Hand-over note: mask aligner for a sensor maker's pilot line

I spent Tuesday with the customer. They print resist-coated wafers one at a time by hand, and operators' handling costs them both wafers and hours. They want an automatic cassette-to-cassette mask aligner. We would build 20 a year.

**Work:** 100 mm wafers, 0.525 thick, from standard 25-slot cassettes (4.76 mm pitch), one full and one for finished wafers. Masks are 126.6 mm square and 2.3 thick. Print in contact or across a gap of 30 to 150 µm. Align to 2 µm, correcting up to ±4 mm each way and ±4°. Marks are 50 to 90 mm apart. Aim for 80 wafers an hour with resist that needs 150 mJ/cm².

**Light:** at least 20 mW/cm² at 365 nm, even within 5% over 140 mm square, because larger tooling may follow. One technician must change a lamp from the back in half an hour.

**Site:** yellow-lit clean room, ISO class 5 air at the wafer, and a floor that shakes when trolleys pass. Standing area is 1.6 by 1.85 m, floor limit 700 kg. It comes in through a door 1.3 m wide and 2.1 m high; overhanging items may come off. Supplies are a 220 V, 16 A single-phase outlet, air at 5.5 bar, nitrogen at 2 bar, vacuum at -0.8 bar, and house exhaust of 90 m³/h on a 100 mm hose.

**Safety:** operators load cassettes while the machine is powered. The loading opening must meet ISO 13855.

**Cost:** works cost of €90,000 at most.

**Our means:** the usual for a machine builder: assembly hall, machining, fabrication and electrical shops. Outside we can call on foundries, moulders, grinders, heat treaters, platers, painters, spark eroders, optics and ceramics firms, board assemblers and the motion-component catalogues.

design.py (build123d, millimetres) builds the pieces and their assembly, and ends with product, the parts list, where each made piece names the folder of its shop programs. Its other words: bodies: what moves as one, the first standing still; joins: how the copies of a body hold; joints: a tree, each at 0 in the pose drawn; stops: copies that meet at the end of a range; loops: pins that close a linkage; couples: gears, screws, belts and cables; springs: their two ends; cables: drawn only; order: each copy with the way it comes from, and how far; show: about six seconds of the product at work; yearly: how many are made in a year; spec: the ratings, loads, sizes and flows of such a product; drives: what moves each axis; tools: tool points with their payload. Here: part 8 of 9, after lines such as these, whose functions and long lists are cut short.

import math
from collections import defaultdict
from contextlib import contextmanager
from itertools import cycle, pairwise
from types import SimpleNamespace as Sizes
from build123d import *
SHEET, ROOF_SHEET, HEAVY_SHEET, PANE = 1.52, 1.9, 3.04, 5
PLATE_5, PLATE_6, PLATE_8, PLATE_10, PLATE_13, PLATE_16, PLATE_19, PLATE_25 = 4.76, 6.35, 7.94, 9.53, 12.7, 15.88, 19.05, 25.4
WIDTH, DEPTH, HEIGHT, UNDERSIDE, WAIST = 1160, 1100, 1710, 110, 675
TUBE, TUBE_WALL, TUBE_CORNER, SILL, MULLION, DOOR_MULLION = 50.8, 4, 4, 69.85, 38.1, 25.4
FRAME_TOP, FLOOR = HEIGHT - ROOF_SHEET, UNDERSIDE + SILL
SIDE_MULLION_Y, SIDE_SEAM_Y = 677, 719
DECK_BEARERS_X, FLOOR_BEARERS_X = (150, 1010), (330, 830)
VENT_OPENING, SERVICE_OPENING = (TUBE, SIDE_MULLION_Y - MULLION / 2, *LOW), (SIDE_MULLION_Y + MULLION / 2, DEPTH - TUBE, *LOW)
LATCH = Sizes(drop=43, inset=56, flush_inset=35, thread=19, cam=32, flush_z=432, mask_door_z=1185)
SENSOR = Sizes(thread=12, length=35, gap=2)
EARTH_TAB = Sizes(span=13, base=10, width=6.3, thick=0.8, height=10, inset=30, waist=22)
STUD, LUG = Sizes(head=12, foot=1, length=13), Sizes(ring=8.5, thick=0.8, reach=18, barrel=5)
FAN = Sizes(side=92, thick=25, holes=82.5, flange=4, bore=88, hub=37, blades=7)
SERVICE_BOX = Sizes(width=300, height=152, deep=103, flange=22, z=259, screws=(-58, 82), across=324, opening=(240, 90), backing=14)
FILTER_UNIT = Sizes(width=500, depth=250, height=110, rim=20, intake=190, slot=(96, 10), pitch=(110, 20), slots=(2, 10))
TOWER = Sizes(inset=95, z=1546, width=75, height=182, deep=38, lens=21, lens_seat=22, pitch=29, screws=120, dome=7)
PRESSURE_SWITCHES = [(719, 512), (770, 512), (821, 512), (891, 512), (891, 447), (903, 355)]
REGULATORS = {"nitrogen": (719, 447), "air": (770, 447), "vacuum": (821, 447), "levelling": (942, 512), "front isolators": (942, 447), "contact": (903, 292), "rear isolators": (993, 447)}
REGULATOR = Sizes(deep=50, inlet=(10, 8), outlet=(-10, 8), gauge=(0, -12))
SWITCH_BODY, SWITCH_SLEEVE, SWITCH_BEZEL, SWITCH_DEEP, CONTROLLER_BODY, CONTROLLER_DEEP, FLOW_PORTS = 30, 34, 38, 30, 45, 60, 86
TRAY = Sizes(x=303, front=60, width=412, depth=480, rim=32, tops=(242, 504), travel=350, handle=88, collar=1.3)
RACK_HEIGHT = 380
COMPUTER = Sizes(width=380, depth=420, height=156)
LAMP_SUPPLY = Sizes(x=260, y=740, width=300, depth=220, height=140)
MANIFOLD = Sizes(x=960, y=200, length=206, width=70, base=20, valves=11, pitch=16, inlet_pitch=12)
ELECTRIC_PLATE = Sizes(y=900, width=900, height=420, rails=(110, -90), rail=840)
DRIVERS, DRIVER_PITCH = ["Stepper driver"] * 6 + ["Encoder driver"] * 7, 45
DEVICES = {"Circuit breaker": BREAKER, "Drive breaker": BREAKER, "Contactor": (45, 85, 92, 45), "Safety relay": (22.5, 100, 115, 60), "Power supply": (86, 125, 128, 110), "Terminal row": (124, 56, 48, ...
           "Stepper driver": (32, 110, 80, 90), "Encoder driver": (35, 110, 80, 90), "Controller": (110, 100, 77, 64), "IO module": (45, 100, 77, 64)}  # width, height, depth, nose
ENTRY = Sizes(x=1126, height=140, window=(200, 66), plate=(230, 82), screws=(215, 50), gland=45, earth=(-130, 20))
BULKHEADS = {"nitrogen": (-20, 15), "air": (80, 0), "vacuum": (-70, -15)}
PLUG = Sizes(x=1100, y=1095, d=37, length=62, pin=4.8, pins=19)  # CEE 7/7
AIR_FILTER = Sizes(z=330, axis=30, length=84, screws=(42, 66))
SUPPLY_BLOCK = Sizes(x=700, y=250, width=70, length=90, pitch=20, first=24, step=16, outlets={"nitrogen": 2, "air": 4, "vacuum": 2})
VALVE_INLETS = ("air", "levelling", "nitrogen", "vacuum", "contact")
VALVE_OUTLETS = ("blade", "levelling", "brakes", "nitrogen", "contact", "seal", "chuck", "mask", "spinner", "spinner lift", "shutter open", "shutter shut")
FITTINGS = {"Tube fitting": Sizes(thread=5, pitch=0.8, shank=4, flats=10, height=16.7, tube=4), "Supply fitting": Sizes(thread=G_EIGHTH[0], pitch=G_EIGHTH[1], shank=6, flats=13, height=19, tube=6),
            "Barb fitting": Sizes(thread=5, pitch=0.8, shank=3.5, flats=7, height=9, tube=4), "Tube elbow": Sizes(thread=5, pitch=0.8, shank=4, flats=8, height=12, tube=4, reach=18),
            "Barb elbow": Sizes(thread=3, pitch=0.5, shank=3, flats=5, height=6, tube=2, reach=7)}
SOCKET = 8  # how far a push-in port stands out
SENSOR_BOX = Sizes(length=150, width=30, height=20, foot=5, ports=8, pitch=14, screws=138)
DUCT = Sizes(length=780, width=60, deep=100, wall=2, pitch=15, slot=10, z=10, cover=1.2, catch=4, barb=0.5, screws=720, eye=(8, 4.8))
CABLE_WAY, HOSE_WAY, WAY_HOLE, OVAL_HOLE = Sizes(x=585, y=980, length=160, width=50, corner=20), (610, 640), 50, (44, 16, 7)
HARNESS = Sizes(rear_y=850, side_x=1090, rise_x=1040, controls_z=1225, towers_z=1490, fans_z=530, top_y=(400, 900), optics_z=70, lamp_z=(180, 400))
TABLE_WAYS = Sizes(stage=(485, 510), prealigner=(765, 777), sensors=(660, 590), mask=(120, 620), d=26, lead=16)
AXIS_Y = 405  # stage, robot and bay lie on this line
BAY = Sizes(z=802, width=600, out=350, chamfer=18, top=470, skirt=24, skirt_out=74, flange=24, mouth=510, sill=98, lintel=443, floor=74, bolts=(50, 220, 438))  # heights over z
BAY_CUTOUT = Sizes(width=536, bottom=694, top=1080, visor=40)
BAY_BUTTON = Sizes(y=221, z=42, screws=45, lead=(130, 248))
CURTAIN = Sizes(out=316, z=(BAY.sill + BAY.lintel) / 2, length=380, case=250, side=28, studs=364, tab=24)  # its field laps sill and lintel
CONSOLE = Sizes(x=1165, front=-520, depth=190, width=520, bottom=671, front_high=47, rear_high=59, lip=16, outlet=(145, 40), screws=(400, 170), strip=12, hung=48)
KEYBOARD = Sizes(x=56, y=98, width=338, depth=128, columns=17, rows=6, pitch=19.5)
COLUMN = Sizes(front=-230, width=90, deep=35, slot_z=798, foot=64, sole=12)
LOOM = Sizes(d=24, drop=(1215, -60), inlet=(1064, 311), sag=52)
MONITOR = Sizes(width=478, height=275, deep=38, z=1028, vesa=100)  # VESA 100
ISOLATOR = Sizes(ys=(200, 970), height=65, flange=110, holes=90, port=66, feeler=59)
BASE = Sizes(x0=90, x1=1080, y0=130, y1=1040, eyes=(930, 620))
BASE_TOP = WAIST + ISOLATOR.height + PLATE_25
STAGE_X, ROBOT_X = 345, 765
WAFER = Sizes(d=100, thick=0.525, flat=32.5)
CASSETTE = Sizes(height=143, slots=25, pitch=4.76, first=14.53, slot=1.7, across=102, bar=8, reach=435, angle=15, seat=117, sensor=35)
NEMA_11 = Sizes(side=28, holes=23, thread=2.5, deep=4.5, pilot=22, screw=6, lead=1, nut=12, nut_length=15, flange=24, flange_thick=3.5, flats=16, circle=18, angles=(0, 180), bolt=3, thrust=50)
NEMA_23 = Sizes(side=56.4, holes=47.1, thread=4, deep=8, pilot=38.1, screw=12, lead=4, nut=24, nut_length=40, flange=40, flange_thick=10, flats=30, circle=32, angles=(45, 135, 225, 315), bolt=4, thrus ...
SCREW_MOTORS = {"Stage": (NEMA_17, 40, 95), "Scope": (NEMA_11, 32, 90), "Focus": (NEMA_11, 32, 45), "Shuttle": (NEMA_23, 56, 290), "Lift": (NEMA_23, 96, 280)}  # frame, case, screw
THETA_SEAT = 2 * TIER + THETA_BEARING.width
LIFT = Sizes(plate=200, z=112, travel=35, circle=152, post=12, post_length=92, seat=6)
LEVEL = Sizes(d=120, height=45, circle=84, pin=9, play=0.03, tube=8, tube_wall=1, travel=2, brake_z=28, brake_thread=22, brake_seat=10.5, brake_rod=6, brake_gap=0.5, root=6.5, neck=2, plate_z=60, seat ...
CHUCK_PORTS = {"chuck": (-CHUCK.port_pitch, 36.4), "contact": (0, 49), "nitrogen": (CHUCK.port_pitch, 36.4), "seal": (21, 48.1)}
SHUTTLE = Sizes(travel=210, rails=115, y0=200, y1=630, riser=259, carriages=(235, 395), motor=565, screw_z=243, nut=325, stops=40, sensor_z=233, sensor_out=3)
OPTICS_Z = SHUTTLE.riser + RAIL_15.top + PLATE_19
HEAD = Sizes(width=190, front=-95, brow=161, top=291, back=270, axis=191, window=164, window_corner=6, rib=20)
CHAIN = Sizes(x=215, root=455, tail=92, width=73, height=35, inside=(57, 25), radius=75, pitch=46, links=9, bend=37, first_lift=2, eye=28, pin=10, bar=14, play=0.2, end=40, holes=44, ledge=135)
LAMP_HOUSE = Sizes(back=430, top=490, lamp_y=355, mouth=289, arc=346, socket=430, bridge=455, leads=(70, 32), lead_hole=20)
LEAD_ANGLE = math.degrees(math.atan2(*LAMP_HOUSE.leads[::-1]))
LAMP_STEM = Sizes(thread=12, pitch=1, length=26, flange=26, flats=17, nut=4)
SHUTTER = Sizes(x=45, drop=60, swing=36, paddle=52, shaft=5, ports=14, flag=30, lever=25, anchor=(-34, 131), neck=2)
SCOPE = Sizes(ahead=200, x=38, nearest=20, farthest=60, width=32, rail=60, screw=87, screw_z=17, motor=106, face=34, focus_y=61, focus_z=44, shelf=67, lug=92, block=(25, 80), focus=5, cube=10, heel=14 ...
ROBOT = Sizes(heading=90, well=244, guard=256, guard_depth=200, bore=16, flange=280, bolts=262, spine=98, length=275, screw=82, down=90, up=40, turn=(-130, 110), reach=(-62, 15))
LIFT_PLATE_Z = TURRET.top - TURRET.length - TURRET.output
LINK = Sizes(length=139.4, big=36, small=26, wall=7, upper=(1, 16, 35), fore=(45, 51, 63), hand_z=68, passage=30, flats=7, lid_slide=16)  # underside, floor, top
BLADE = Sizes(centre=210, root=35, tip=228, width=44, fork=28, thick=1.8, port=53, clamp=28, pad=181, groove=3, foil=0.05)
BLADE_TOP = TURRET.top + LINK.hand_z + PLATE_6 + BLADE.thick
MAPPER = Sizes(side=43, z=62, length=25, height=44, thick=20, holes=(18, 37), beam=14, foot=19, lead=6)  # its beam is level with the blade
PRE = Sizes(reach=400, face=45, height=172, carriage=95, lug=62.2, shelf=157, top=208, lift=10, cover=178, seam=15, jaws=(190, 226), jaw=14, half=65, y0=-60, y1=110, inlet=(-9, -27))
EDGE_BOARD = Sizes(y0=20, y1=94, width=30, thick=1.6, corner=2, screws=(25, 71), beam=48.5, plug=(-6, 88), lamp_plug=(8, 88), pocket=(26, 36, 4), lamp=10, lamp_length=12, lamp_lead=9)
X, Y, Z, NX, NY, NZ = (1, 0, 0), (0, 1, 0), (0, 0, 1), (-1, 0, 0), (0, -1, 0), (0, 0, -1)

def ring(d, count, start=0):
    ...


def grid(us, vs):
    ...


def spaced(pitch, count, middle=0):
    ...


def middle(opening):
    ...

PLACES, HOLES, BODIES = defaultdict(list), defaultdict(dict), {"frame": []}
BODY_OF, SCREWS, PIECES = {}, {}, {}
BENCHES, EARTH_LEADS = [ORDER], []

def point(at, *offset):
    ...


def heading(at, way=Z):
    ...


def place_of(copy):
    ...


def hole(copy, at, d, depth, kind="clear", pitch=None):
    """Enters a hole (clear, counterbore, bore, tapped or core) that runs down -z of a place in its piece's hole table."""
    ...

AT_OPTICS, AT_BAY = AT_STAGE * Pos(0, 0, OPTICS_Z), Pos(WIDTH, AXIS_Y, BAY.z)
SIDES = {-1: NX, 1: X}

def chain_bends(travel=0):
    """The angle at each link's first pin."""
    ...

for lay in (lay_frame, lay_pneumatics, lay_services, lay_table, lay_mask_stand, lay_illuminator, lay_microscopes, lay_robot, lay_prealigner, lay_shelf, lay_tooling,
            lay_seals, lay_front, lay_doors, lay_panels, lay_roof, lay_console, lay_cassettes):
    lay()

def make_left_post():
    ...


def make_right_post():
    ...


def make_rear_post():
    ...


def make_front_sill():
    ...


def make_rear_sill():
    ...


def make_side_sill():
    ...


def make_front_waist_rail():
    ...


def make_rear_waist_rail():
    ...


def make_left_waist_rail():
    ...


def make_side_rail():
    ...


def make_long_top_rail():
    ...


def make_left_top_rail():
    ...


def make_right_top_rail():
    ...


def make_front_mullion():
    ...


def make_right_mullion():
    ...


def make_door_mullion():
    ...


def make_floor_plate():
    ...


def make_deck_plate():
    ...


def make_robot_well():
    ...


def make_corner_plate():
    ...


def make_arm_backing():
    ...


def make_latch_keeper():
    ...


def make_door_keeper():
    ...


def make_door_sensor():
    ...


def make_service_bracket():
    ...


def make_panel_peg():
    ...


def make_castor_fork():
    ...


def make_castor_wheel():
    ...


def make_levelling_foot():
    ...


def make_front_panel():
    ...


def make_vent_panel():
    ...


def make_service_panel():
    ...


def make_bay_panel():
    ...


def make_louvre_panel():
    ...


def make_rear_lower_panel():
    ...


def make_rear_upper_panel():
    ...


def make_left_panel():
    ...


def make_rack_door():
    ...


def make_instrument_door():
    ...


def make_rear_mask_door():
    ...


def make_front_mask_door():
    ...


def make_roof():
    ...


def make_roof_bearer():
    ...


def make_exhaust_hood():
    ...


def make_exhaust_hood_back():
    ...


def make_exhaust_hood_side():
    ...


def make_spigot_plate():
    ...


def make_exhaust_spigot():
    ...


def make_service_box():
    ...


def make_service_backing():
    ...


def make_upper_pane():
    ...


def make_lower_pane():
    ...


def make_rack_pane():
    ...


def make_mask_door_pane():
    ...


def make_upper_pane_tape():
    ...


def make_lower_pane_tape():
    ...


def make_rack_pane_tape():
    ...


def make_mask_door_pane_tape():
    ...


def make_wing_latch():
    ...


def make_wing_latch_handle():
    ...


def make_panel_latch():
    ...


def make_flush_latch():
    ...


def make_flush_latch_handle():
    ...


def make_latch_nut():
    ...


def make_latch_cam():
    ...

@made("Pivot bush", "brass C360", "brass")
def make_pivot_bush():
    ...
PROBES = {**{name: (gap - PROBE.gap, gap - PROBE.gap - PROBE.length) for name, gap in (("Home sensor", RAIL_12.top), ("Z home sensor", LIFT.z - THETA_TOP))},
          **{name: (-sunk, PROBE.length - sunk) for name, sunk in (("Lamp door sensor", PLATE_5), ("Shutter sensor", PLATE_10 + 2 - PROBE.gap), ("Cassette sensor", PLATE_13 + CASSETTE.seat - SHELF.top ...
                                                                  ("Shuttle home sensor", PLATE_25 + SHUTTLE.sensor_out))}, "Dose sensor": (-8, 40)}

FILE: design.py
PIECES.update({name: {"bought": standard, "material": "stainless steel 304", "finish": "stainless steel"} for name, standard in SCREWS.items()})  # A2-70, for the clean room; thread locker on set screws, pivots and all that moves

# ---------------------------------------------------------------- the show


def reach_to(radius):
    """The shoulder's angle that brings the wafer's centre to a radius."""
    return round(-math.degrees(math.asin((radius - BLADE.centre) / (2 * LINK.length))), 2)


def shuttle_run(start, end, seconds, beside):
    steps, count = [], 8
    for share in [(k + 1) / count for k in range(count)]:
        moves = {name: a + (b - a) * share for name, (a, b) in {"shuttle": (start, end), **beside}.items()}
        bends = enumerate(zip(chain_bends(), chain_bends(moves["shuttle"])), 1)
        moves.update({f"chain link {k}": now - drawn for k, (drawn, now) in bends if k not in ((CHAIN.links + 1) // 2, CHAIN.links)})
        steps.append({"move": {name: round(value, 2) for name, value in moves.items()}, "seconds": seconds / count, "steady": True})
    return steps


def lift_to(slot):
    """The robot's lift that brings the blade's top to the wafer in a slot."""
    return round(CASSETTE.seat + CASSETTE.first + (slot - 1) * CASSETTE.pitch - WAFER.thick / 2 - BLADE_TOP, 2)


MAPPING_TURN = round(math.degrees(math.asin((MAPPER.side + MAPPER.thick / 2) / CASSETTE.reach)))
SHOW = [
    *shuttle_run(0, SCOPE.ahead, 1, {"stage z": (0, LIFT.travel + LEVEL.travel / 2 - 0.1), "levelling": (0, -LEVEL.travel / 2), "robot reach": (0, reach_to(PRE.reach))}),
    {"move": {"left scope": 4, "right scope": 4, "left focus": 2, "right focus": 2, "spinner lift": 8}, "seconds": 0.3},
    {"move": {"stage x": 3, "stage y": -3, "theta slider": 5, "spinner": 360}, "seconds": 0.5},
    *shuttle_run(SCOPE.ahead, 0, 1, {"spinner lift": (8, 0), "robot reach": (reach_to(PRE.reach), 0)}),
    {"move": {"shutter": SHUTTER.swing, "robot turn": 180 - ROBOT.heading}, "seconds": 0.5},
    {"light": True, "seconds": 0.3},
    {"move": {"shutter": 0, "stage x": 0, "stage y": 0, "theta slider": 0, "stage z": 0, "levelling": 0}, "seconds": 0.4},
    {"move": {"robot reach": reach_to(ROBOT_X - STAGE_X)}, "seconds": 0.5},
    {"move": {"robot reach": 0}, "seconds": 0.4},
    {"move": {"robot turn": CASSETTE.angle + MAPPING_TURN - ROBOT.heading}, "seconds": 0.7},
    {"move": {"robot lift": lift_to(CASSETTE.slots)}, "seconds": 0.2},
    {"move": {"robot lift": lift_to(1)}, "seconds": 0.6},
    {"move": {"robot turn": CASSETTE.angle - ROBOT.heading, "robot lift": lift_to(13)}, "seconds": 0.3},
    {"move": {"robot reach": reach_to(CASSETTE.reach)}, "seconds": 0.5},
]

# ---------------------------------------------------------------- words for cables and hoses

FIXED_BEND, SLACK_BEND = 3, 10  # diameters


def line_kind(d, colour, bend=FIXED_BEND, sheath="plastic"):
    return Sizes(d=d, finish=f"{colour} {sheath}", radius=bend * d)


CORD, MAINS, EARTH, LOW_VOLTS, LAMP_LEAD = line_kind(12, "black"), line_kind(8, "black"), line_kind(4, "green"), line_kind(5, "dark grey"), line_kind(4, "red", sheath="silicone rubber")
MOTOR_LEAD, THIN_MOTOR_LEAD, SAFETY, DATA = line_kind(5, "orange"), line_kind(4.5, "orange"), line_kind(4, "yellow"), line_kind(4, "black")
STOP_LEAD = line_kind(6, "yellow")  # eight cores: two contacts for each safety relay
SIGNAL, SENSOR_LEAD, MULTICORE, ENCODER_LEAD = line_kind(4.5, "grey"), line_kind(3.5, "grey"), line_kind(6, "grey"), line_kind(3.5, "black")
SUPPLY_HOSE, HOSE, GAUGE_HOSE = [line_kind(d, "blue", SLACK_BEND) for d in (6, 4, 2)]
CABLES = []


def cable(d, *through, finish="black rubber"):
    CABLES.append({"d": d, "finish": finish, "through": [[body, [round(v, 2) for v in at], [round(v, 4) + 0.0 for v in way]] for body, at, way in through]})


def port(copy, at, way, stub=0):
    """Where a line meets a piece, in the piece's coordinates, and how far from there it first turns."""
    place = place_of(copy)
    return Sizes(body=BODY_OF[copy], at=Vector(point(place, *at)), out=Vector(heading(place, way)), stub=stub)


def to(x=None, y=None, z=None, body="frame", radius=0):
    """A corner of a line; a coordinate that is left out stays as it was."""
    return lambda last: Sizes(at=Vector(*[old if new is None else new for old, new in zip(last, (x, y, z))]), body=body, radius=radius)


def trunk(lanes, *steps, across=X):
    """A way that several lines share, each in a lane of its own."""
    turning = [steps[0](Vector())]
    for step in steps[1:]:
        turning.append(step(turning[-1].at))
    return Sizes(corners=turning, lanes=lanes, across=Vector(across))


def lanes(columns, rows, pitch):
    return iter(sorted(grid(spaced(pitch, columns), spaced(pitch, rows)), key=lambda lane: math.hypot(*lane)))


def in_lane(way, source, target, radius):
    """The corners of a trunk's next free lane, from where it passes nearest to the source to where it passes nearest to the target."""
    runs = [(b.at - a.at).normalized() for a, b in pairwise(way.corners)]
    u, v = next(way.lanes)
    offset, spots = way.across * u + runs[0].cross(way.across) * v, []
    for turn, a, b in zip(way.corners, runs[:1] + runs, runs + runs[-1:]):
        lean = offset.dot(b) / (1 + a.dot(b))
        spots.append(Sizes(at=turn.at + offset - a * lean, body=turn.body, radius=turn.radius))
        offset -= (a + b) * lean

    def foot(p):
        feet = [(k, min(max((p - a.at).dot(runs[k]), 0), (b.at - a.at).length)) for k, (a, b) in enumerate(pairwise(spots))]
        return min(feet, key=lambda f: round((spots[f[0]].at + runs[f[0]] * f[1] - p).length, 3))

    def merge(p, k, along, sense):
        """A line that is already close slants into its lane."""
        near = (spots[k].at + runs[k] * along - p).length < 2 * radius
        return Sizes(at=spots[k].at + runs[k] * (along + 2 * radius * sense * near), body=spots[k + 1].body, radius=0)

    first, last = foot(source), foot(target)
    sense = 1 if first < last else -1
    return [merge(source, *first, sense), *spots[min(first, last)[0] + 1:max(first, last)[0] + 1][::sense], merge(target, *last, -sense)]


def rounded(turning, radius):
    """A line's points at both ends of each bend."""
    runs = [b.at - a.at for a, b in pairwise(turning)]
    wanted = [0, *[(turn.radius or radius) * math.tan(math.radians(a.get_angle(b)) / 2) for turn, a, b in zip(turning[1:], runs, runs[1:])], 0]
    shares = [min(1, run.length / (a + b + 1e-9)) for run, a, b in zip(runs, wanted, wanted[1:])]
    cuts = [cut * min(a, b) for cut, a, b in zip(wanted, [1] + shares, shares + [1])]
    through = []
    for (a, b), run, (head, tail) in zip(pairwise(turning), runs, pairwise(cuts)):
        way = run.normalized()
        ends = [(a.body, a.at + way * head, way), (b.body, b.at - way * tail, way)]
        through += ends if run.length - head - tail > 1 else ends[1:] if b is turning[-1] else ends[:1]
    return through[:1] + [b for a, b in pairwise(through) if (b[1] - a[1]).length > 0.01]


def line(kind, start, *route, outside=()):
    """A cable or hose from a port, round corners and along trunks, to the port that ends the route."""
    *route, end = route
    knees = [Sizes(at=p.at + p.out * (p.stub or kind.radius + 3), body=p.body, radius=0) for p in (start, end)]
    turning = [start, knees[0]]
    for step, onward in zip(route, route[1:] + [None]):
        if callable(step):
            turning.append(step(turning[-1].at))
        else:
            target = knees[1] if onward is None else onward(step.corners[-1].at) if callable(onward) else onward.corners[0]
            turning += in_lane(step, turning[-1].at, target.at, kind.radius)
    turning += [knees[1], end]
    turning = [a for a, b in pairwise(turning) if (b.at - a.at).length > 0.5] + [end]
    for k in (1, -2):
        if turning[k - 1].body != turning[k + 1].body:
            turning[k].radius = SLACK_BEND * kind.d
    cable(kind.d, *rounded(turning, kind.radius), *outside, finish=kind.finish)


def terminal(copy, side, x=0, deep=18, stub=0):
    """A terminal on top of a rail-mounted device, or with side -1 under it."""
    return port(copy, (x, side * DEVICES[copy.rpartition("-")[0]][1] / 2, deep), (0, side, 0), stub)


def ducted(copy, x=0, deep=18):
    """A terminal whose lead goes into the main duct by the nearest slot."""
    u, v, _ = point(place_of("Main duct-1").inverse() * place_of(copy))
    end = terminal(copy, -1 if v > 0 else 1, DUCT.pitch * round((u + x) / DUCT.pitch) - u, deep)
    end.stub = abs(end.at.Z - next(DUCT_LEVELS))
    return end


def row_top(row):
    return terminal(f"Terminal row-{row}", 1, next(FREE_TOPS[row]), stub=next(TOP_LEVELS))


def row_foot(row):
    return ducted(f"Terminal row-{row}", *next(FREE_FEET[row]))


def box_port(number, stub=25):
    return port(f"Sensor box-{number}", (next(FREE_SOCKETS[number]), 0, SENSOR_BOX.height), Z, stub)


def box_lead(number, stub=0):
    return port(f"Sensor box-{number}", (SENSOR_BOX.screws / 2 - 7, 9, 11), X, stub)


def tube_port(copy, stub=0):
    size = FITTINGS[copy.rpartition("-")[0]]
    return port(copy, (size.reach, 0, size.height), X, stub) if "elbow" in copy else port(copy, (0, 0, size.height), Z, stub)


def regulator(name, which, stub=0):
    main = name in BULKHEADS
    number = [other for other in REGULATORS if (other in BULKHEADS) == main].index(name) + 1
    return port(f"{'Regulator' if main else 'Branch regulator'}-{number}", (*getattr(REGULATOR, which), -REGULATOR.deep - SOCKET), NZ, stub)


def valve_inlet(name):
    return port("Valve manifold-1", (-MANIFOLD.length / 2 - SOCKET, spaced(MANIFOLD.inlet_pitch, len(VALVE_INLETS))[VALVE_INLETS.index(name)], MANIFOLD.base / 2), NX, 65)


def valve(name):
    k = VALVE_OUTLETS.index(name)
    return port("Valve manifold-1", (spaced(MANIFOLD.pitch, len(VALVE_OUTLETS))[k], MANIFOLD.width / 2 + SOCKET, MANIFOLD.base / 2), Y, 30 + 4 * k)


def brake_port(number, side, stub):
    return port(f"Brake cylinder-{number}", (side * (5 + SOCKET), 0, 21), SIDES[side], stub)


def probe_tail(copy, stub=0):
    face, tail = PROBES[copy.rpartition("-")[0]]
    return port(copy, (0, 0, tail), Z if tail > face else NZ, stub)


def lug_port(number):
    return port(f"Earth lug-{number}", (LUG.reach, 0, LUG.barrel / 2), X)


def tab_port(copy, blade, stub):
    return port(copy, (0, spaced(EARTH_TAB.span - EARTH_TAB.thick, 2)[blade], EARTH_TAB.height), Z, stub)


def service_loop(lane):
    """Slack behind the computer, which lets its tray be drawn out."""
    return [to(TRAY.x + 110, TRAY.front + TRAY.depth + 56 + 8 * lane, z) for z in (FLOOR + 13, TRAY.tops[0] + 30 + 8 * lane)]


def through_table(end, drilled=True):
    """The end of a route: across the deck, and up through a hole in the base plate."""
    x, y, _ = end.at + end.out * end.stub
    if drilled:
        hole("Base plate-1", Pos(round(x), round(y), BASE_TOP), TABLE_WAYS.lead, PLATE_25)
    return to(x, y, ON_DECK), end


# ---------------------------------------------------------------- cables and hoses

# Supplies, through the gland plate: mains 220 V 10 A (3 x 2.5 mm2), air 5.5 bar, nitrogen 2 bar, vacuum -0.8 bar. Each cable holds all the cores of its circuit.
#   The roof's spigot goes to the house exhaust, 90 m3/h at -150 Pa.
# Mains (3 x 1.5 mm2): terminal row 1, main switch, then breakers 1 contactor 2 and lamp supply 3 A, 2 24 V supply 2.5 A, 3 computer and monitor 1.5 A, 4 the three filter units 0.5 A.
#   Earth (2.5 mm2) from row 1 to studs on frame and front panel, to the base plate, and through the drag chain to the lamp house; each door and lift-off panel has a lead of its own to the deck.
# 24 V 20 A (2 x 2.5 mm2): by breaker 5 to terminal row 2, 2.5 A for controller, safety relays, valves, fans and sensors;
#   by the drive breaker and contactor 1 to the thirteen drivers, 9 A together, in a chain with their bus. Each has a screened lead to its motor:
#   1 to 4 stage x, y, theta and z; 5 shuttle; 6 spinner; and with a second lead from the motor's absolute encoder, 7 to 9 robot lift with its brake, turn and reach; 10 to 13 the scopes and their focuses.
# Safety (4 x 0.34 mm2, terminal row 3): emergency stop, both curtain bars, and the sensors of rack door, mask doors and the three upper panels open safety relay 1,
#   which drops contactor 1 and the valves' supply: the shutter shuts, and the vacuum of mask and blade stays on.
#   Safety relay 2 drops contactor 2, and so lamp and igniter: by the emergency stop, the lamp door's sensor, the thermal cut-out,
#   or if relay 1 is open and the shutter's sensor does not read shut. Its coil shares breaker 5 with the exhaust fan, so the lamp goes out when the fan's supply does.
# Signals (terminal row 2, and from there to the four IO modules): towers, key switch, start and load buttons, cabinet and exhaust fans, mapping sensor, valve manifold, and three sensor boxes:
#   1 pressure switches, temperature controller, selector; 2 home, cassette and edge sensors; 3 spot lights and dose sensor.
# Lamp: 60 V 6 A on two 30 kV leads; its thermocouple goes to the temperature controller. Computer: the console's loom, a lead to each camera, and one to the controller.
# Air: filter, regulator, supply block; from there the valves, and the regulators of levelling and isolators. Nitrogen: two flow meters, for hard contact and the lamp's base.
#   Vacuum: the valves of mask, chuck, blade and spinner, each with a switch that confirms its grip, and a regulator for the contact valve.
#   The nitrogen valve shuts without venting, since its line ends in the chuck's vacuum grooves. The seal valve inflates the chuck's gasket with the levelling air.

DUCT_Z, ON_DECK, OVER_PLATE = point(place_of("Main duct-1"))[2], WAIST + 3, FLOOR + ELECTRIC_PLATE.height + 25
DUCT_LEVELS, TOP_LEVELS = cycle(spaced(6, 5, DUCT_Z)), cycle(range(30, 70, 6))
FREE_TOPS, FREE_FEET = defaultdict(lambda: iter(spaced(6.2, 20))), defaultdict(lambda: iter(grid(spaced(DUCT.pitch, 7), (12, 24))))
FREE_SOCKETS = defaultdict(lambda: iter(spaced(SENSOR_BOX.pitch, SENSOR_BOX.ports)))
OPTICS_TOP, CHAIN_X = BASE_TOP + OPTICS_Z, STAGE_X + CHAIN.x

# The trunks
FRONT_LANES = lanes(4, 3, 9)
TO_FRONT = [to(CABLE_WAY.x + 48, CABLE_WAY.y, DUCT_Z - 20), to(z=WAIST + 30), to(y=CABLE_WAY.y - 70, z=WAIST + 16.5), to(y=HARNESS.rear_y), to(x=HARNESS.side_x),
            to(y=BASE.y0), to(HARNESS.rise_x, BASE.y0 + HARNESS.rise_x - HARNESS.side_x), to(y=SHEET + 16.5)]
CONTROLS_TRUNK = trunk(FRONT_LANES, *TO_FRONT, to(z=HARNESS.controls_z), to(x=WIDTH / 2))
TOWERS_TRUNK = trunk(FRONT_LANES, *TO_FRONT, to(z=HARNESS.towers_z))
DOORS_TRUNK = trunk(lanes(2, 1, 5), to(CABLE_WAY.x - 62, CABLE_WAY.y, DUCT_Z), to(z=WAIST + 12), to(y=HARNESS.rear_y, z=ON_DECK), to(x=TUBE + 9.5), to(y=DEPTH / 2), to(z=LATCH.mask_door_z - 120))
PANELS_TRUNK = trunk(lanes(2, 2, 5), to(CABLE_WAY.x + 70, CABLE_WAY.y, DUCT_Z), to(z=WAIST + 14), to(y=BASE.y1, z=ON_DECK + 3), to(x=WIDTH - TUBE - 9.5), to(z=FRAME_TOP - TUBE / 2), to(y=BASE.y0))
TABLE_TRUNK = trunk(lanes(3, 2, 6), to(CABLE_WAY.x + 15, CABLE_WAY.y + 7, DUCT_Z - 20), to(z=WAIST + 16), to(y=HARNESS.rear_y, z=ON_DECK + 3))
ROBOT_TRUNK = trunk(lanes(7, 1, 5), to(CABLE_WAY.x + 15, CABLE_WAY.y - 20, DUCT_Z - 20), to(z=OVER_PLATE), to(y=HARNESS.rear_y), to(z=FLOOR + 3), to(y=HARNESS.rear_y - 100))
RIGHT_TRUNK = trunk(lanes(2, 3, 6), to(WIDTH / 2, CABLE_WAY.y, DUCT_Z), to(x=WIDTH - TUBE - 9.5), to(z=HARNESS.fans_z), to(y=BASE.y0), to(z=FLOOR + 80), across=Z)
LEFT_TRUNK = trunk(lanes(3, 2, 8.5), to(CABLE_WAY.x - 70, ELECTRIC_PLATE.y - 14, OVER_PLATE - 14), to(x=75), to(z=FLOOR + 13, radius=80), to(y=TRAY.front + TRAY.depth + 70), across=Y)
TRAY_TRUNK = trunk(lanes(6, 1, 6.5), to(470, ELECTRIC_PLATE.y + 18, OVER_PLATE - 25), to(z=OVER_PLATE + 20), to(y=HARNESS.rear_y), to(z=FLOOR + 100, radius=90), to(y=660, radius=90),
                   to(z=TRAY.tops[1] + 18, radius=60), to(y=TRAY.front + TRAY.depth - 60, body="controller tray"))
CHAIN_TRUNK = trunk(lanes(7, 3, 6.5), to(CHAIN_X, CABLE_WAY.y, DUCT_Z - 20), to(z=BASE_TOP + CHAIN.height / 2),
                    *[to(*point(place_of(copy)), BODY_OF[copy], CHAIN.radius) for copy in BODY_OF if copy.startswith(("Chain link", "Chain head"))],
                    to(y=AXIS_Y + LAMP_HOUSE.back + 20, body="shuttle"), to(z=OPTICS_TOP - 30, body="shuttle"))
LAMP_TRUNK = trunk(lanes(3, 4, 5), to(STAGE_X + HEAD.width / 2 + 9.5, AXIS_Y + LAMP_HOUSE.lamp_y + LAMP_HOUSE.leads[1], OPTICS_TOP + HARNESS.lamp_z[0] - 50, "shuttle"),
                   to(z=OPTICS_TOP + HARNESS.lamp_z[1] + 30, body="shuttle"))
OPTICS_TRUNK = trunk(lanes(3, 5, 5), to(STAGE_X + HEAD.width / 2 + 9.5, AXIS_Y + LAMP_HOUSE.back - 10, OPTICS_TOP + HARNESS.optics_z, "shuttle"), to(y=AXIS_Y + HEAD.front - 14, body="shuttle"),
                     to(x=STAGE_X - CHAIN.ledge, body="shuttle"))
HOSE_TRUNK = trunk(lanes(4, 4, 4.5), to(MANIFOLD.x - 60, MANIFOLD.y + 220, FLOOR + 10), to(y=HOSE_WAY[1]), to(x=HOSE_WAY[0]), to(z=WAIST + 30))


def lay_mains():
    hood = Pos(WIDTH, middle(SERVICE_OPENING)[0], SERVICE_BOX.z)
    line(CORD, terminal("Terminal row-1", -1, stub=72), to(x=ENTRY.x - 55), port("Cable gland-1", (0, 0, 27), NZ, 55 + PLATE_5 + PLATE_6 + 27),
         outside=[("frame", point(hood, 45, 110, -85), (-1, 1, -6)), ("frame", (WIDTH, DEPTH - 35, 50), (-2, 2, -3)), ("frame", point(place_of("Mains plug-1")), NX)])
    cable(8, ("frame", point(place_of("Bulkhead union-2"), 0, 0, 16), X), ("frame", point(hood, 54, 122, -85), (-1, 1, -6)),  # the air line
          ("frame", (WIDTH - 8, DEPTH - 5, 45), (-3, 3, -3)), ("frame", (PLUG.x - PLUG.length, PLUG.y + PLUG.d / 2 + 5, 4), NX))
    line(MAINS, terminal("Terminal row-1", 1, 40, stub=85), to(x=CABLE_WAY.x + 95), CONTROLS_TRUNK, port("Main switch-1", (0, -25, -42), NY))
    line(MAINS, terminal("Circuit breaker-1", 1, -9, stub=58), to(x=CABLE_WAY.x + 95), CONTROLS_TRUNK, port("Main switch-1", (0, -25, -28), NY))
    for k in (1, 2, 3):
        line(LOW_VOLTS, terminal(f"Circuit breaker-{k}", 1, 0, 30 + 10 * (k % 2)), terminal(f"Circuit breaker-{k + 1}", 1, 0, 30 + 10 * (k % 2)))
    line(MAINS, ducted("Circuit breaker-1", 0, 32), ducted("Contactor-2", 15, 32))
    line(MAINS, terminal("Contactor-2", -1, 0, 32), to(x=WIDTH / 2 - ELECTRIC_PLATE.width / 2 - 30), to(y=LAMP_SUPPLY.y + 80), to(z=FLOOR + LAMP_SUPPLY.height + 40),
         port("Lamp supply-1", (50 - LAMP_SUPPLY.width / 2, 80, LAMP_SUPPLY.height), Z, 40))
    line(MAINS, ducted("Circuit breaker-3", 0, 40), to(CABLE_WAY.x - 82, CABLE_WAY.y - 20), to(z=OVER_PLATE - 14), LEFT_TRUNK, *service_loop(0), port("Computer-1", (-160, COMPUTER.depth / 2, 30), Y, 60))
    line(MAINS, ducted("Circuit breaker-2", 0, 42), ducted("Power supply-1", 30, 60))
    sockets = [port(f"Fan filter unit-{k}", (x, side * FILTER_UNIT.depth / 2, -70), (0, side, 0), 40) for k, x, side in ((1, 230, -1), (1, 230, 1), (2, 230, -1), (1, -200, -1), (3, 200, -1))]
    line(MAINS, ducted("Circuit breaker-4", 0, 50), to(x=CABLE_WAY.x + 95), TOWERS_TRUNK, sockets[0])
    for k in (1, 3):
        line(MAINS, *sockets[k:k + 2])
    line(EARTH, ducted("Terminal row-1", -15), RIGHT_TRUNK, lug_port(1))
    line(EARTH, terminal("Terminal row-1", 1, 20, 26, 95), to(x=CABLE_WAY.x + 27, y=CABLE_WAY.y - 14), to(z=BASE_TOP + 12), lug_port(2))
    line(EARTH, terminal("Terminal row-1", 1, 28, 26, 62), to(x=CABLE_WAY.x + 95), CONTROLS_TRUNK, lug_port(4))
    line(EARTH, ducted("Terminal row-1", 30), CHAIN_TRUNK, LAMP_TRUNK, lug_port(3))
    for own, shared, blade in EARTH_LEADS:
        line(EARTH, tab_port(own, 1, 55), tab_port(shared, blade, 85))


def lay_drives():
    drivers = [copy for copy in BODY_OF if copy.rpartition("-")[0] in DRIVERS]

    def driver(k):
        return ducted(drivers[k - 1], 0, 26 + 6 * (k % 4))

    def leads(k, kind):
        """A closed-loop axis has a motor lead and, 6 beside it, an encoder lead."""
        return (kind, driver(k), 0), (ENCODER_LEAD, ducted(drivers[k - 1], 0, 12), 6)

    line(LOW_VOLTS, ducted("Power supply-1", -15, 40), ducted("Circuit breaker-5"))
    line(LOW_VOLTS, terminal("Terminal row-2", 1, 55, 8), terminal("Circuit breaker-5", 1, 0, 8))
    line(LOW_VOLTS, ducted("Power supply-1", -30, 24), ducted("Drive breaker-1", 0, 24))
    line(LOW_VOLTS, terminal("Drive breaker-1", 1, 0, 30), terminal("Contactor-1", 1, 0, 30))
    line(LOW_VOLTS, ducted("Contactor-1", 0, 54), ducted(drivers[-1], 15))
    for a, b in pairwise(drivers):
        line(LOW_VOLTS, terminal(a, -1, 6), terminal(b, -1, -6))
    for k in (1, 2, 3, 4):
        line(MOTOR_LEAD, driver(k), TABLE_TRUNK, *through_table(port(f"Stage motor-{k}", (0, 0, -SCREW_MOTORS["Stage"][1]), NZ, 30)))
    line(MOTOR_LEAD, driver(5), TABLE_TRUNK, to(STAGE_X, HARNESS.rear_y + 30, ON_DECK + 6), *through_table(port("Shuttle motor-1", (0, -NEMA_23.side / 2, -36), NY, 20)))
    line(MOTOR_LEAD, driver(6), TABLE_TRUNK, to(y=TABLE_WAYS.prealigner[1]), *through_table(port("Spinner motor-1", (8, -27, -40), NZ, 20), drilled=False))
    for kind, start, beside in leads(7, MOTOR_LEAD):
        line(kind, start, ROBOT_TRUNK, to(ROBOT_X + beside, AXIS_Y + ROBOT.screw, FLOOR + 30), port("Lift motor-1", (beside, 0, -SCREW_MOTORS["Lift"][1]), NZ))
    for k, motor, (u, v, w) in ((8, "Turn motor-1", (0, 14, -95)), (9, "Reach motor-1", (4, 1, -85))):
        for kind, start, beside in leads(k, MOTOR_LEAD):
            end = port(motor, (u - beside / 2, v - beside / 2, w), NZ)
            line(kind, start, ROBOT_TRUNK, to(ROBOT_X - 120, AXIS_Y + 100 + 8 * k, FLOOR + 30 + beside), to(end.at.X, end.at.Y, radius=80), end)
    for k, side in enumerate(SIDES):
        for kind, start, beside in leads(10 + k, THIN_MOTOR_LEAD):
            line(kind, start, CHAIN_TRUNK, OPTICS_TRUNK, port(f"Scope motor-{k + 1}", (0, NEMA_11.side / 2, beside - 26), Y))
        for kind, start, beside in leads(12 + k, THIN_MOTOR_LEAD):
            line(kind, start, CHAIN_TRUNK, OPTICS_TRUNK, to(STAGE_X + side * 68, AXIS_Y - 118 - beside, OPTICS_TOP + 155, "shuttle"), port(f"Focus motor-{k + 1}", (side * NEMA_11.side / 2, -beside, -26), SIDES[side], 38))


def lay_signals():
    along_panel = to(HARNESS.rise_x - 60, SHEET + 9.5, HARNESS.towers_z), to(x=TOWER.inset + 60)
    for k, onward in enumerate((along_panel, ())):
        line(SIGNAL, row_top(2), TOWERS_TRUNK, *onward, port(f"Signal tower-{k + 1}", (0, 0, -6), NZ))
    for k, coil in ((1, 15), (2, -15)):
        line(SAFETY, row_foot(2), ducted(f"Safety relay-{k}", -7, 20))
        line(MULTICORE, row_foot(3), ducted(f"Safety relay-{k}", -7, 50))
        line(SAFETY, ducted(f"Safety relay-{k}", 8, 30), ducted(f"Contactor-{k}", coil, 30))
    for k in (4, 5, 6):
        line(SAFETY, row_top(3), PANELS_TRUNK, port(f"Door sensor-{k}", (0, 0, -SENSOR.length), NZ, 20))
    for row, kind, name, at, way in ((3, STOP_LEAD, "Emergency stop", (0, -7, -24), NY), (2, SIGNAL, "Start button", (0, -7, -24), NY), (2, SIGNAL, "Key switch", (7, 0, -24), X)):
        line(kind, row_top(row), CONTROLS_TRUNK, port(name + "-1", at, way, 22))
    for k, side in enumerate(SIDES):
        y, z = AXIS_Y + side * (BAY_CUTOUT.width / 2 - 10), BAY.z + BAY.sill + 6
        line(SAFETY, row_top(3), CONTROLS_TRUNK, to(HARNESS.side_x + 15, y, z), to(x=WIDTH + 30), port(f"Light curtain-{k + 1}", (-CURTAIN.side / 2, side * (z - BAY.z - CURTAIN.z), 20), NX, 40))
        line(SAFETY, row_top(3), DOORS_TRUNK, port(f"Door sensor-{k + 2}", (0, 0, -SENSOR.length), NZ, 25))
    x, y, _ = point(place_of("Lead grommet-1"))
    line(SIGNAL, row_top(2), CONTROLS_TRUNK, to(HARNESS.side_x + 15, y, z - 8), to(x=x), to(z=BAY.z + BAY_BUTTON.z), to(x=WIDTH + BAY.out - 24), port("Load button-1", (7, 0, -24), X, BAY_BUTTON.lead[1] - BAY_BUTTON.y - 7))
    line(SAFETY, row_top(3), to(z=OVER_PLATE + 10), to(TRAY.x + TRAY.width / 2 + 28, TRAY.front + TRAY.depth, FLOOR + RACK_HEIGHT + 4), to(y=TRAY.front - 9), port("Door sensor-1", (0, 0, -SENSOR.length), NZ, 13))
    for k in (1, 2):
        line(SIGNAL, row_foot(2), RIGHT_TRUNK, port(f"Fan-{k}", (0, FAN.side / 2 - 0.5, 18), Y))
    x, _, z = point(place_of("Lead grommet-2"))
    line(SIGNAL, row_top(2), PANELS_TRUNK, to(WIDTH - 2 * TUBE, CABLE_WAY.y, FRAME_TOP - 10), to(x=x), to(y=HARNESS.rear_y), to(y=HARNESS.rear_y - 100, z=z), port("Fan-3", (0, 0, FAN.thick - 2), Z, HEIGHT - FAN.thick + 2 - z))
    line(MULTICORE, row_foot(2), RIGHT_TRUNK, port("Valve manifold-1", (MANIFOLD.length / 2, 0, MANIFOLD.base / 2), X, 30))
    line(MULTICORE, row_foot(2), RIGHT_TRUNK, box_lead(1, 40))
    line(MULTICORE, row_top(2), to(x=CABLE_WAY.x + 16, y=CABLE_WAY.y - 12), to(z=BASE_TOP + 16), box_lead(2, 50))
    line(MULTICORE, row_top(2), CHAIN_TRUNK, to(z=OPTICS_TOP + 11, body="shuttle"), box_lead(3, 45))
    for k in range(4):
        line(MULTICORE, row_top(2), TRAY_TRUNK, terminal(f"IO module-{k + 1}", 1, stub=60))
    line(LOW_VOLTS, row_top(2), TRAY_TRUNK, terminal("Controller-1", 1, 30, stub=60))
    line(DATA, ducted("Stepper driver-1", -15), to(CABLE_WAY.x - 78, CABLE_WAY.y), to(z=OVER_PLATE - 50), TRAY_TRUNK, terminal("Controller-1", 1, 0, stub=60))
    line(DATA, terminal("Controller-1", 1, -30, stub=540), port("Computer-1", (-135, COMPUTER.depth / 2, 120), Y, 290))
    for k in range(len(PRESSURE_SWITCHES)):
        line(SENSOR_LEAD, box_port(1), port(f"Pressure switch-{k + 1}", (10, -9, -SWITCH_DEEP), NZ, 50))
    line(SENSOR_LEAD, box_port(1), port("Temperature controller-1", (-12, 0, -CONTROLLER_DEEP), NZ, 20))
    line(SENSOR_LEAD, box_port(1), port("Selector switch-1", (0, 0, -32), NZ, 30))
    ends = [through_table(probe_tail("Home sensor-1", 5), drilled=False), *[through_table(probe_tail(f"Home sensor-{k}", 5)) for k in (2, 3)]]
    end = probe_tail("Shuttle home sensor-1", 14)
    ends.append((to(x=STAGE_X + SHUTTLE.stops), *through_table(port("Shuttle home sensor-1", (100, 0, 0), Z, 20))[:1], to(z=end.at.Z), end))  # it rises in front of the isolator
    ends.append((*through_table(port("Z home sensor-1", (45, -42, 0), NZ))[:1], to(z=BASE_TOP + THETA_SEAT - 4), probe_tail("Z home sensor-1", 14)))
    ends += [(to(x=HARNESS.side_x - 60), to(y=end.at.Y, z=WAIST + 40), to(x=HARNESS.side_x + 20), end) for end in (probe_tail(f"Cassette sensor-{k}") for k in (1, 2))]
    for (u, v), end in zip(ring(12, len(ends)), ends):
        line(SENSOR_LEAD, box_port(2, 14 + 2 * v + 12), to(TABLE_WAYS.sensors[0] + u, TABLE_WAYS.sensors[1] + v), to(z=ON_DECK), *end)
    line(SENSOR_LEAD, box_port(2), to(ROBOT_X - PRE.half - 12, AXIS_Y + PRE.reach + EDGE_BOARD.y1, BASE_TOP + PRE.cover + 8), port("Edge sensor board-1", (*EDGE_BOARD.plug, EDGE_BOARD.thick), Z, 50))
    for side, colour in zip(SIDES, ("red", "black")):
        pin = port("Edge sensor board-1", (EDGE_BOARD.lamp_plug[0] + side, EDGE_BOARD.lamp_plug[1], EDGE_BOARD.thick), Z, 25)
        line(line_kind(1.2, colour), pin, port("Edge lamp-1", (-side, EDGE_BOARD.lamp / 2 - 0.1, -EDGE_BOARD.lamp_lead), Y, 36))
    end = port("Mapping sensor-1", (-MAPPER.length / 2, -MAPPER.beam, MAPPER.lead), NX, MAPPER.length / 2)
    x, y, _ = end.at + end.out * end.stub
    line(SENSOR_LEAD, row_foot(2), ROBOT_TRUNK, to(ROBOT_X - 120, AXIS_Y + 156, FLOOR + 30), to(ROBOT_X, AXIS_Y - 5.5, FLOOR + 30, radius=80),
         to(z=BASE_TOP + LIFT_PLATE_Z + 70, body="turret"), to(x, y, body="turret"), end)


def lay_optics_lines():
    lamp = AT_OPTICS * Pos(0, LAMP_HOUSE.lamp_y, 0)

    def into_lamp_house(u, v, z):
        x, y, top = point(lamp * Pos(*LAMP_HOUSE.leads) * Rot(0, 0, LEAD_ANGLE), u, v, LAMP_HOUSE.top + 42)
        return LAMP_TRUNK, to(x + 85, y + 5 * v, top, "shuttle"), to(x, y, body="shuttle"), to(z=OPTICS_TOP + z, body="shuttle")

    sources = [port("Lamp supply-1", (30 - LAMP_SUPPLY.width / 2, y, LAMP_SUPPLY.height), Z, 90 - y) for y in (30, 10)]
    line(LAMP_LEAD, sources[0], LEFT_TRUNK, to(CHAIN_X - 20, CABLE_WAY.y - 60, OVER_PLATE), CHAIN_TRUNK, *into_lamp_house(0, -4, LAMP_HOUSE.socket + LAMP_STEM.length + 16), port("Lamp socket-1", (0, 0, LAMP_STEM.length), Z, 16))
    line(LAMP_LEAD, sources[1], LEFT_TRUNK, to(CHAIN_X - 20, CABLE_WAY.y - 60, OVER_PLATE + 5), CHAIN_TRUNK, *into_lamp_house(4, 0, LAMP_HOUSE.arc - 82), port("Mercury lamp-1", (0, 0, -64), NZ, 18))
    line(SENSOR_LEAD, port("Temperature controller-1", (12, 0, -CONTROLLER_DEEP), NZ, 20), to(x=DECK_BEARERS_X[1] - TUBE / 2 - 5, z=OVER_PLATE + 12), to(y=HARNESS.rear_y), to(CHAIN_X + 20, CABLE_WAY.y - 60), CHAIN_TRUNK,
         *into_lamp_house(0, 4, LAMP_HOUSE.socket - 6), port("Lamp socket-1", (15.5, 4, -6), X))
    line(HOSE, port("Flow meter-2", (0, FLOW_PORTS / 2, -SOCKET), NZ, 290), to(ROBOT_X + 80, AXIS_Y - 45, FLOOR + 20), *to_shuttle(), *into_lamp_house(-4, 0, LAMP_HOUSE.socket - 14), port("Lamp socket-1", (15 + SOCKET, 0, -14), X, 5))
    for k, side in enumerate(SIDES):
        end = port(f"Camera-{k + 1}", (0, 14.5, 20), Y, 25)
        line(DATA, port("Computer-1", (-130 + 15 * k, COMPUTER.depth / 2, 38 + 8 * k), Y, 60), *service_loop(k + 1)[::-1], LEFT_TRUNK, to(CHAIN_X - 20, CABLE_WAY.y - 60, OVER_PLATE - 5 - 5 * k), CHAIN_TRUNK, OPTICS_TRUNK,
             to(end.at.X, AXIS_Y + HEAD.front - 16, end.at.Z, "shuttle", 40), end)
        end = port(f"Spot light-{k + 1}", (0, 0, 28), Z, 32)
        line(SENSOR_LEAD, box_port(3), OPTICS_TRUNK, to(STAGE_X + side * (SCOPE.farthest + 24), AXIS_Y + HEAD.front - 16, OPTICS_TOP + HEAD.brow - 25, "shuttle", 30), to(y=end.at.Y - end.stub, body="shuttle", radius=30), end)
        line(HOSE, valve(VALVE_OUTLETS[-1 - k]), *to_shuttle(), LAMP_TRUNK, to(STAGE_X + CHAIN.ledge, AXIS_Y + HEAD.back - SHUTTER.ports + 6 * side, OPTICS_TOP + HEAD.top + 55, "shuttle"),
             port("Shutter actuator-1", (5 * side, 15 + SOCKET, -SHUTTER.ports), Y, HEAD.top + 22 - HEAD.axis + SHUTTER.drop))
    side_x = STAGE_X + HEAD.width / 2 + 6
    line(SENSOR_LEAD, box_port(3), OPTICS_TRUNK, to(side_x, AXIS_Y - 49, OPTICS_TOP + 240, "shuttle"), probe_tail("Dose sensor-1"))
    end = probe_tail("Lamp door sensor-1", 14)
    line(SAFETY, row_top(3), CHAIN_TRUNK, LAMP_TRUNK, to(side_x, end.at.Y, end.at.Z + end.stub, "shuttle"), end)
    line(SAFETY, row_top(3), CHAIN_TRUNK, LAMP_TRUNK, port("Thermal cutout-1", (8, 0, 9), X))
    x, y, top = point(place_of("Oval grommet-1"), 13, 0, 0)
    line(SAFETY, probe_tail("Shutter sensor-1"), to(x=x + 14, body="shuttle"), to(y=y + 4, body="shuttle"), to(z=top - 70, body="shuttle"), to(x, y, top - 30, "shuttle"), to(z=top + 20, body="shuttle"),
         to(x=side_x + 8, body="shuttle"), LAMP_TRUNK, to(CHAIN_X, AXIS_Y + LAMP_HOUSE.back + 20, OPTICS_TOP, "shuttle"), CHAIN_TRUNK, row_top(3))


def to_shuttle():
    return HOSE_TRUNK, to(HOSE_WAY[0], HOSE_WAY[1] + 90, WAIST + 30), to(CHAIN_X, CABLE_WAY.y - 86, WAIST + 8), CHAIN_TRUNK

def lay_hoses():
    outlets = (tube_port(f"Tube fitting-{k + 1}", 70) for k in range(sum(SUPPLY_BLOCK.outlets.values())))
    filter_in, filter_out = [port("Air filter-1", (side * (AIR_FILTER.length / 2 + SOCKET), 0, AIR_FILTER.axis), way, 45) for side, way in SIDES.items()]
    for k, name in enumerate(BULKHEADS):
        source, inlet = port(f"Bulkhead union-{k + 1}", (0, 0, -20), NZ, (68, 75, 61)[k]), regulator(name, "inlet", 130 - 8 * k)
        if name == "air":
            line(SUPPLY_HOSE, source, filter_in)
        line(SUPPLY_HOSE, *([filter_out] if name == "air" else [source, to(y=SIDE_MULLION_Y - 80)]), to(WIDTH - 110 - 7 * k, AXIS_Y, inlet.at.Z), to(y=inlet.at.Y + inlet.stub), inlet)
        line(SUPPLY_HOSE, regulator(name, "outlet", 200), tube_port(f"Supply fitting-{k + 1}", 75))
    meters = [port(f"Flow meter-{k}", (0, -FLOW_PORTS / 2, -SOCKET), NZ, 45) for k in (1, 2)]
    for end in (*meters, valve_inlet("air"), *[regulator(name, "inlet", 60) for name in ("levelling", "front isolators", "rear isolators")], valve_inlet("vacuum"), regulator("contact", "inlet", 60)):
        line(HOSE, next(outlets), *[to(MANIFOLD.x - 160, end.at.Y, FLOOR + 110)] * (end.out == Vector(NX)), end)
    for name in ("levelling", "contact"):
        line(HOSE, regulator(name, "outlet", 70), to(x=MANIFOLD.x - 165), valve_inlet(name))
    line(HOSE, port("Flow meter-1", (0, FLOW_PORTS / 2, -SOCKET), NZ, 80), valve_inlet("nitrogen"))
    for k, name in enumerate(list(REGULATORS)[:len(PRESSURE_SWITCHES)]):
        line(GAUGE_HOSE, regulator(name, "gauge", 22), port(f"Pressure switch-{k + 1}", (0, 0, -SWITCH_DEEP - SOCKET), NZ, 22 + REGULATOR.deep - SWITCH_DEEP))
    for k, name in enumerate(("front isolators", "rear isolators")):
        feed, left, right = [port(f"Air isolator-{number + k}", (ISOLATOR.port + SOCKET, y, 12), X, stub) for number, y, stub in ((1, 6 - 12 * k, 56), (1, 12 * k - 6, 30), (3, 6 - 12 * k, 28))]
        line(HOSE, regulator(name, "outlet", 210), to(z=FLOOR + 25), HOSE_TRUNK, feed)
        line(HOSE, left, to(x=WIDTH / 2, z=WAIST + 3 + 50 * k), right)

    stage = {"levelling": port("Air tube-1", (0, LEVEL.d / 2 + SOCKET, 0), Y), "brakes": brake_port(1, 1, 60),
             **{name: tube_port(f"Barb fitting-{k + 1}", 52 - 5 * k) for k, name in enumerate(CHUCK_PORTS)}}
    for (u, v), (name, end) in zip(ring(12, len(stage)), stage.items()):
        line(HOSE, valve(name), HOSE_TRUNK, to(TABLE_WAYS.stage[0] + u, TABLE_WAYS.stage[1] + v, WAIST + 30), to(z=end.at.Z), end)
    end = tube_port("Tube elbow-2", 100)  # its loop follows the holder out of the door
    hole("Base plate-1", Pos(*TABLE_WAYS.mask, BASE_TOP), TABLE_WAYS.lead, PLATE_25)
    line(HOSE, valve("mask"), HOSE_TRUNK, to(*TABLE_WAYS.mask, WAIST + 22), to(z=end.at.Z, radius=80), end)
    for a, b in ((1, 3), (3, 2)):
        line(HOSE, brake_port(a, -1, 48), brake_port(b, 1, 48))
    for name, end in (("spinner", port("Spinner motor-1", (*PRE.inlet, -40 - SOCKET), NZ)), ("spinner lift", tube_port("Tube elbow-1", 5))):
        line(HOSE, valve(name), HOSE_TRUNK, to(end.at.X, end.at.Y, WAIST + 30), end)
    inlet = port("Reach motor-1", (-3.4, 0, -85 - SOCKET), NZ)
    line(HOSE, valve("blade"), to(inlet.at.X, inlet.at.Y, FLOOR + 30, radius=80), inlet)
    line(GAUGE_HOSE, tube_port("Barb elbow-1", 25), tube_port("Barb elbow-2", 25))
    line(GAUGE_HOSE, tube_port("Barb elbow-4", 95), tube_port("Barb elbow-3", 55))


def lay_console_lines():
    slot_front, slot_back = Pos(CONSOLE.x, COLUMN.front, COLUMN.slot_z), Pos(CONSOLE.x, COLUMN.front + COLUMN.deep, COLUMN.slot_z)
    outlet = place_of("Oval grommet-2")
    cable(LOOM.d, ("console", point(slot_back), Y), ("console", point(slot_back, 32, 52, -56), (3, 2, -1)), ("frame", (*LOOM.drop, WAIST - TUBE), NZ), ("frame", (*LOOM.drop, UNDERSIDE + 40), NZ),  # loom from the console to the computer
          ("frame", (1170, 28, LOOM.sag), (-1, 2, 0)), ("frame", (1095, 215, LOOM.sag), (-1, 3, 0)), ("frame", (*LOOM.inlet, FLOOR), Z),
          ("frame", (960, 450, 320), (-1, 1, 0)), ("frame", (540, 610, 350), NX), ("computer tray", point(place_of("Computer-1"), 130, COMPUTER.depth / 2, 108), NY))
    for x, z in ((26, 4), (33, -4)):  # the monitor's power and signal
        cable(6, ("console", (CONSOLE.x - x, COLUMN.front - 12, MONITOR.z - 90), NZ), ("console", (CONSOLE.x - x, COLUMN.front - 22, COLUMN.slot_z + z + 36), NZ),
              ("console", point(slot_front, 0, 0, z), Y), ("console", point(slot_back, 0, 0, z), Y))
    cable(10, ("console", point(outlet, -30, 0, 32), (1, 0, -2)), ("console", point(outlet), (3, 0, -2)), ("console", point(outlet, 42, 4, -17), (3, 1, 0)),  # the keyboard's lead
          ("console", point(outlet, 55, 45, -6), (-1, 2, 0)), ("console", point(outlet, -40, 160, -6), (-1, 1, 0)), ("console", point(slot_back, 10, 22, -80), (-1, 1, 3)), ("console", point(slot_back, 0, 0, -18), NY))
    line(DATA, port("Joystick-1", (7, 0, -24), X), port("Keyboard-1", (2 - KEYBOARD.width / 2, 0, -9), NX, 30))


for lay in (lay_mains, lay_drives, lay_signals, lay_optics_lines, lay_hoses, lay_console_lines):
    lay()

# ---------------------------------------------------------------- assembly and product


def flow(bar, source, end, bore, gas="air"):
    """An open passage from the mouth of a fitting to a point."""
    return {"of": gas, "bar": bar, "in": point(place_of(source), 0, 0, 1), "out": end, "bore": bore}


def copies(part, name):
    return [at * part for at in PLACES[name]]


if __name__ == "__main__":
    assembly = Compound(children=[
        *copies(make_left_post(), "Left post"),  # Left post
        *copies(make_right_post(), "Right post"),  # Right post
        *copies(make_rear_post(), "Rear post"),  # Rear post
        *copies(make_front_sill(), "Front sill"),  # Front sill
        *copies(make_rear_sill(), "Rear sill"),  # Rear sill
        *copies(make_side_sill(), "Side sill"),  # Side sill
        *copies(make_front_waist_rail(), "Front waist rail"),  # Front waist rail
        *copies(make_rear_waist_rail(), "Rear waist rail"),  # Rear waist rail
        *copies(make_left_waist_rail(), "Left waist rail"),  # Left waist rail
        *copies(make_side_rail(), "Side rail"),  # Side rail
        *copies(make_long_top_rail(), "Long top rail"),  # Long top rail
        *copies(make_left_top_rail(), "Left top rail"),  # Left top rail
        *copies(make_right_top_rail(), "Right top rail"),  # Right top rail
        *copies(make_front_mullion(), "Front mullion"),  # Front mullion
        *copies(make_right_mullion(), "Right mullion"),  # Right mullion
        *copies(make_door_mullion(), "Door mullion"),  # Door mullion
        *copies(make_floor_plate(), "Floor plate"),  # Floor plate
        *copies(make_deck_plate(), "Deck plate"),  # Deck plate
        *copies(make_robot_well(), "Robot well"),  # Robot well
        *copies(make_corner_plate(), "Corner plate"),  # Corner plate
        *copies(make_arm_backing(), "Arm backing"),  # Arm backing
        *copies(make_latch_keeper(), "Latch keeper"),  # Latch keeper
        *copies(make_door_keeper(), "Door keeper"),  # Door keeper
        *copies(make_door_sensor(), "Door sensor"),  # Door sensor
        *copies(make_service_bracket(), "Service bracket"),  # Service bracket
        *copies(make_panel_peg(), "Panel peg"),  # Panel peg
        *copies(make_castor_fork(), "Castor fork"),  # Castor fork
        *copies(make_castor_wheel(), "Castor wheel"),  # Castor wheel
        *copies(make_levelling_foot(), "Levelling foot"),  # Levelling foot
        *copies(make_front_panel(), "Front panel"),  # Front panel
        *copies(make_vent_panel(), "Vent panel"),  # Vent panel
        *copies(make_service_panel(), "Service panel"),  # Service panel
        *copies(make_bay_panel(), "Bay panel"),  # Bay panel
        *copies(make_louvre_panel(), "Louvre panel"),  # Louvre panel
        *copies(make_rear_lower_panel(), "Rear lower panel"),  # Rear lower panel
        *copies(make_rear_upper_panel(), "Rear upper panel"),  # Rear upper panel
        *copies(make_left_panel(), "Left panel"),  # Left panel
        *copies(make_rack_door(), "Rack door"),  # Rack door
        *copies(make_instrument_door(), "Instrument door"),  # Instrument door
        *copies(make_rear_mask_door(), "Rear mask door"),  # Rear mask door
        *copies(make_front_mask_door(), "Front mask door"),  # Front mask door
        *copies(make_roof(), "Roof"),  # Roof
        *copies(make_roof_bearer(), "Roof bearer"),  # Roof bearer
        *copies(make_exhaust_hood(), "Exhaust hood"),  # Exhaust hood
        *copies(make_exhaust_hood_back(), "Exhaust hood back"),  # Exhaust hood back
        *copies(make_exhaust_hood_side(), "Exhaust hood side"),  # Exhaust hood side
        *copies(make_spigot_plate(), "Spigot plate"),  # Spigot plate
        *copies(make_exhaust_spigot(), "Exhaust spigot"),  # Exhaust spigot
        *copies(make_service_box(), "Service box"),  # Service box
        *copies(make_service_backing(), "Service backing"),  # Service backing
        *copies(make_upper_pane(), "Upper pane"),  # Upper pane
        *copies(make_lower_pane(), "Lower pane"),  # Lower pane
        *copies(make_rack_pane(), "Rack pane"),  # Rack pane
        *copies(make_mask_door_pane(), "Mask door pane"),  # Mask door pane
        *copies(make_upper_pane_tape(), "Upper pane tape"),  # Upper pane tape
        *copies(make_lower_pane_tape(), "Lower pane tape"),  # Lower pane tape
        *copies(make_rack_pane_tape(), "Rack pane tape"),  # Rack pane tape
        *copies(make_mask_door_pane_tape(), "Mask door pane tape"),  # Mask door pane tape
        *copies(make_wing_latch(), "Wing latch"),  # Wing latch
        *copies(make_wing_latch_handle(), "Wing latch handle"),  # Wing latch handle
        *copies(make_panel_latch(), "Panel latch"),  # Panel latch
        *copies(make_flush_latch(), "Flush latch"),  # Flush latch
        *copies(make_flush_latch_handle(), "Flush latch handle"),  # Flush latch handle
        *copies(make_latch_nut(), "Latch nut"),  # Latch nut
        *copies(make_latch_cam(), "Latch cam"),  # Latch cam
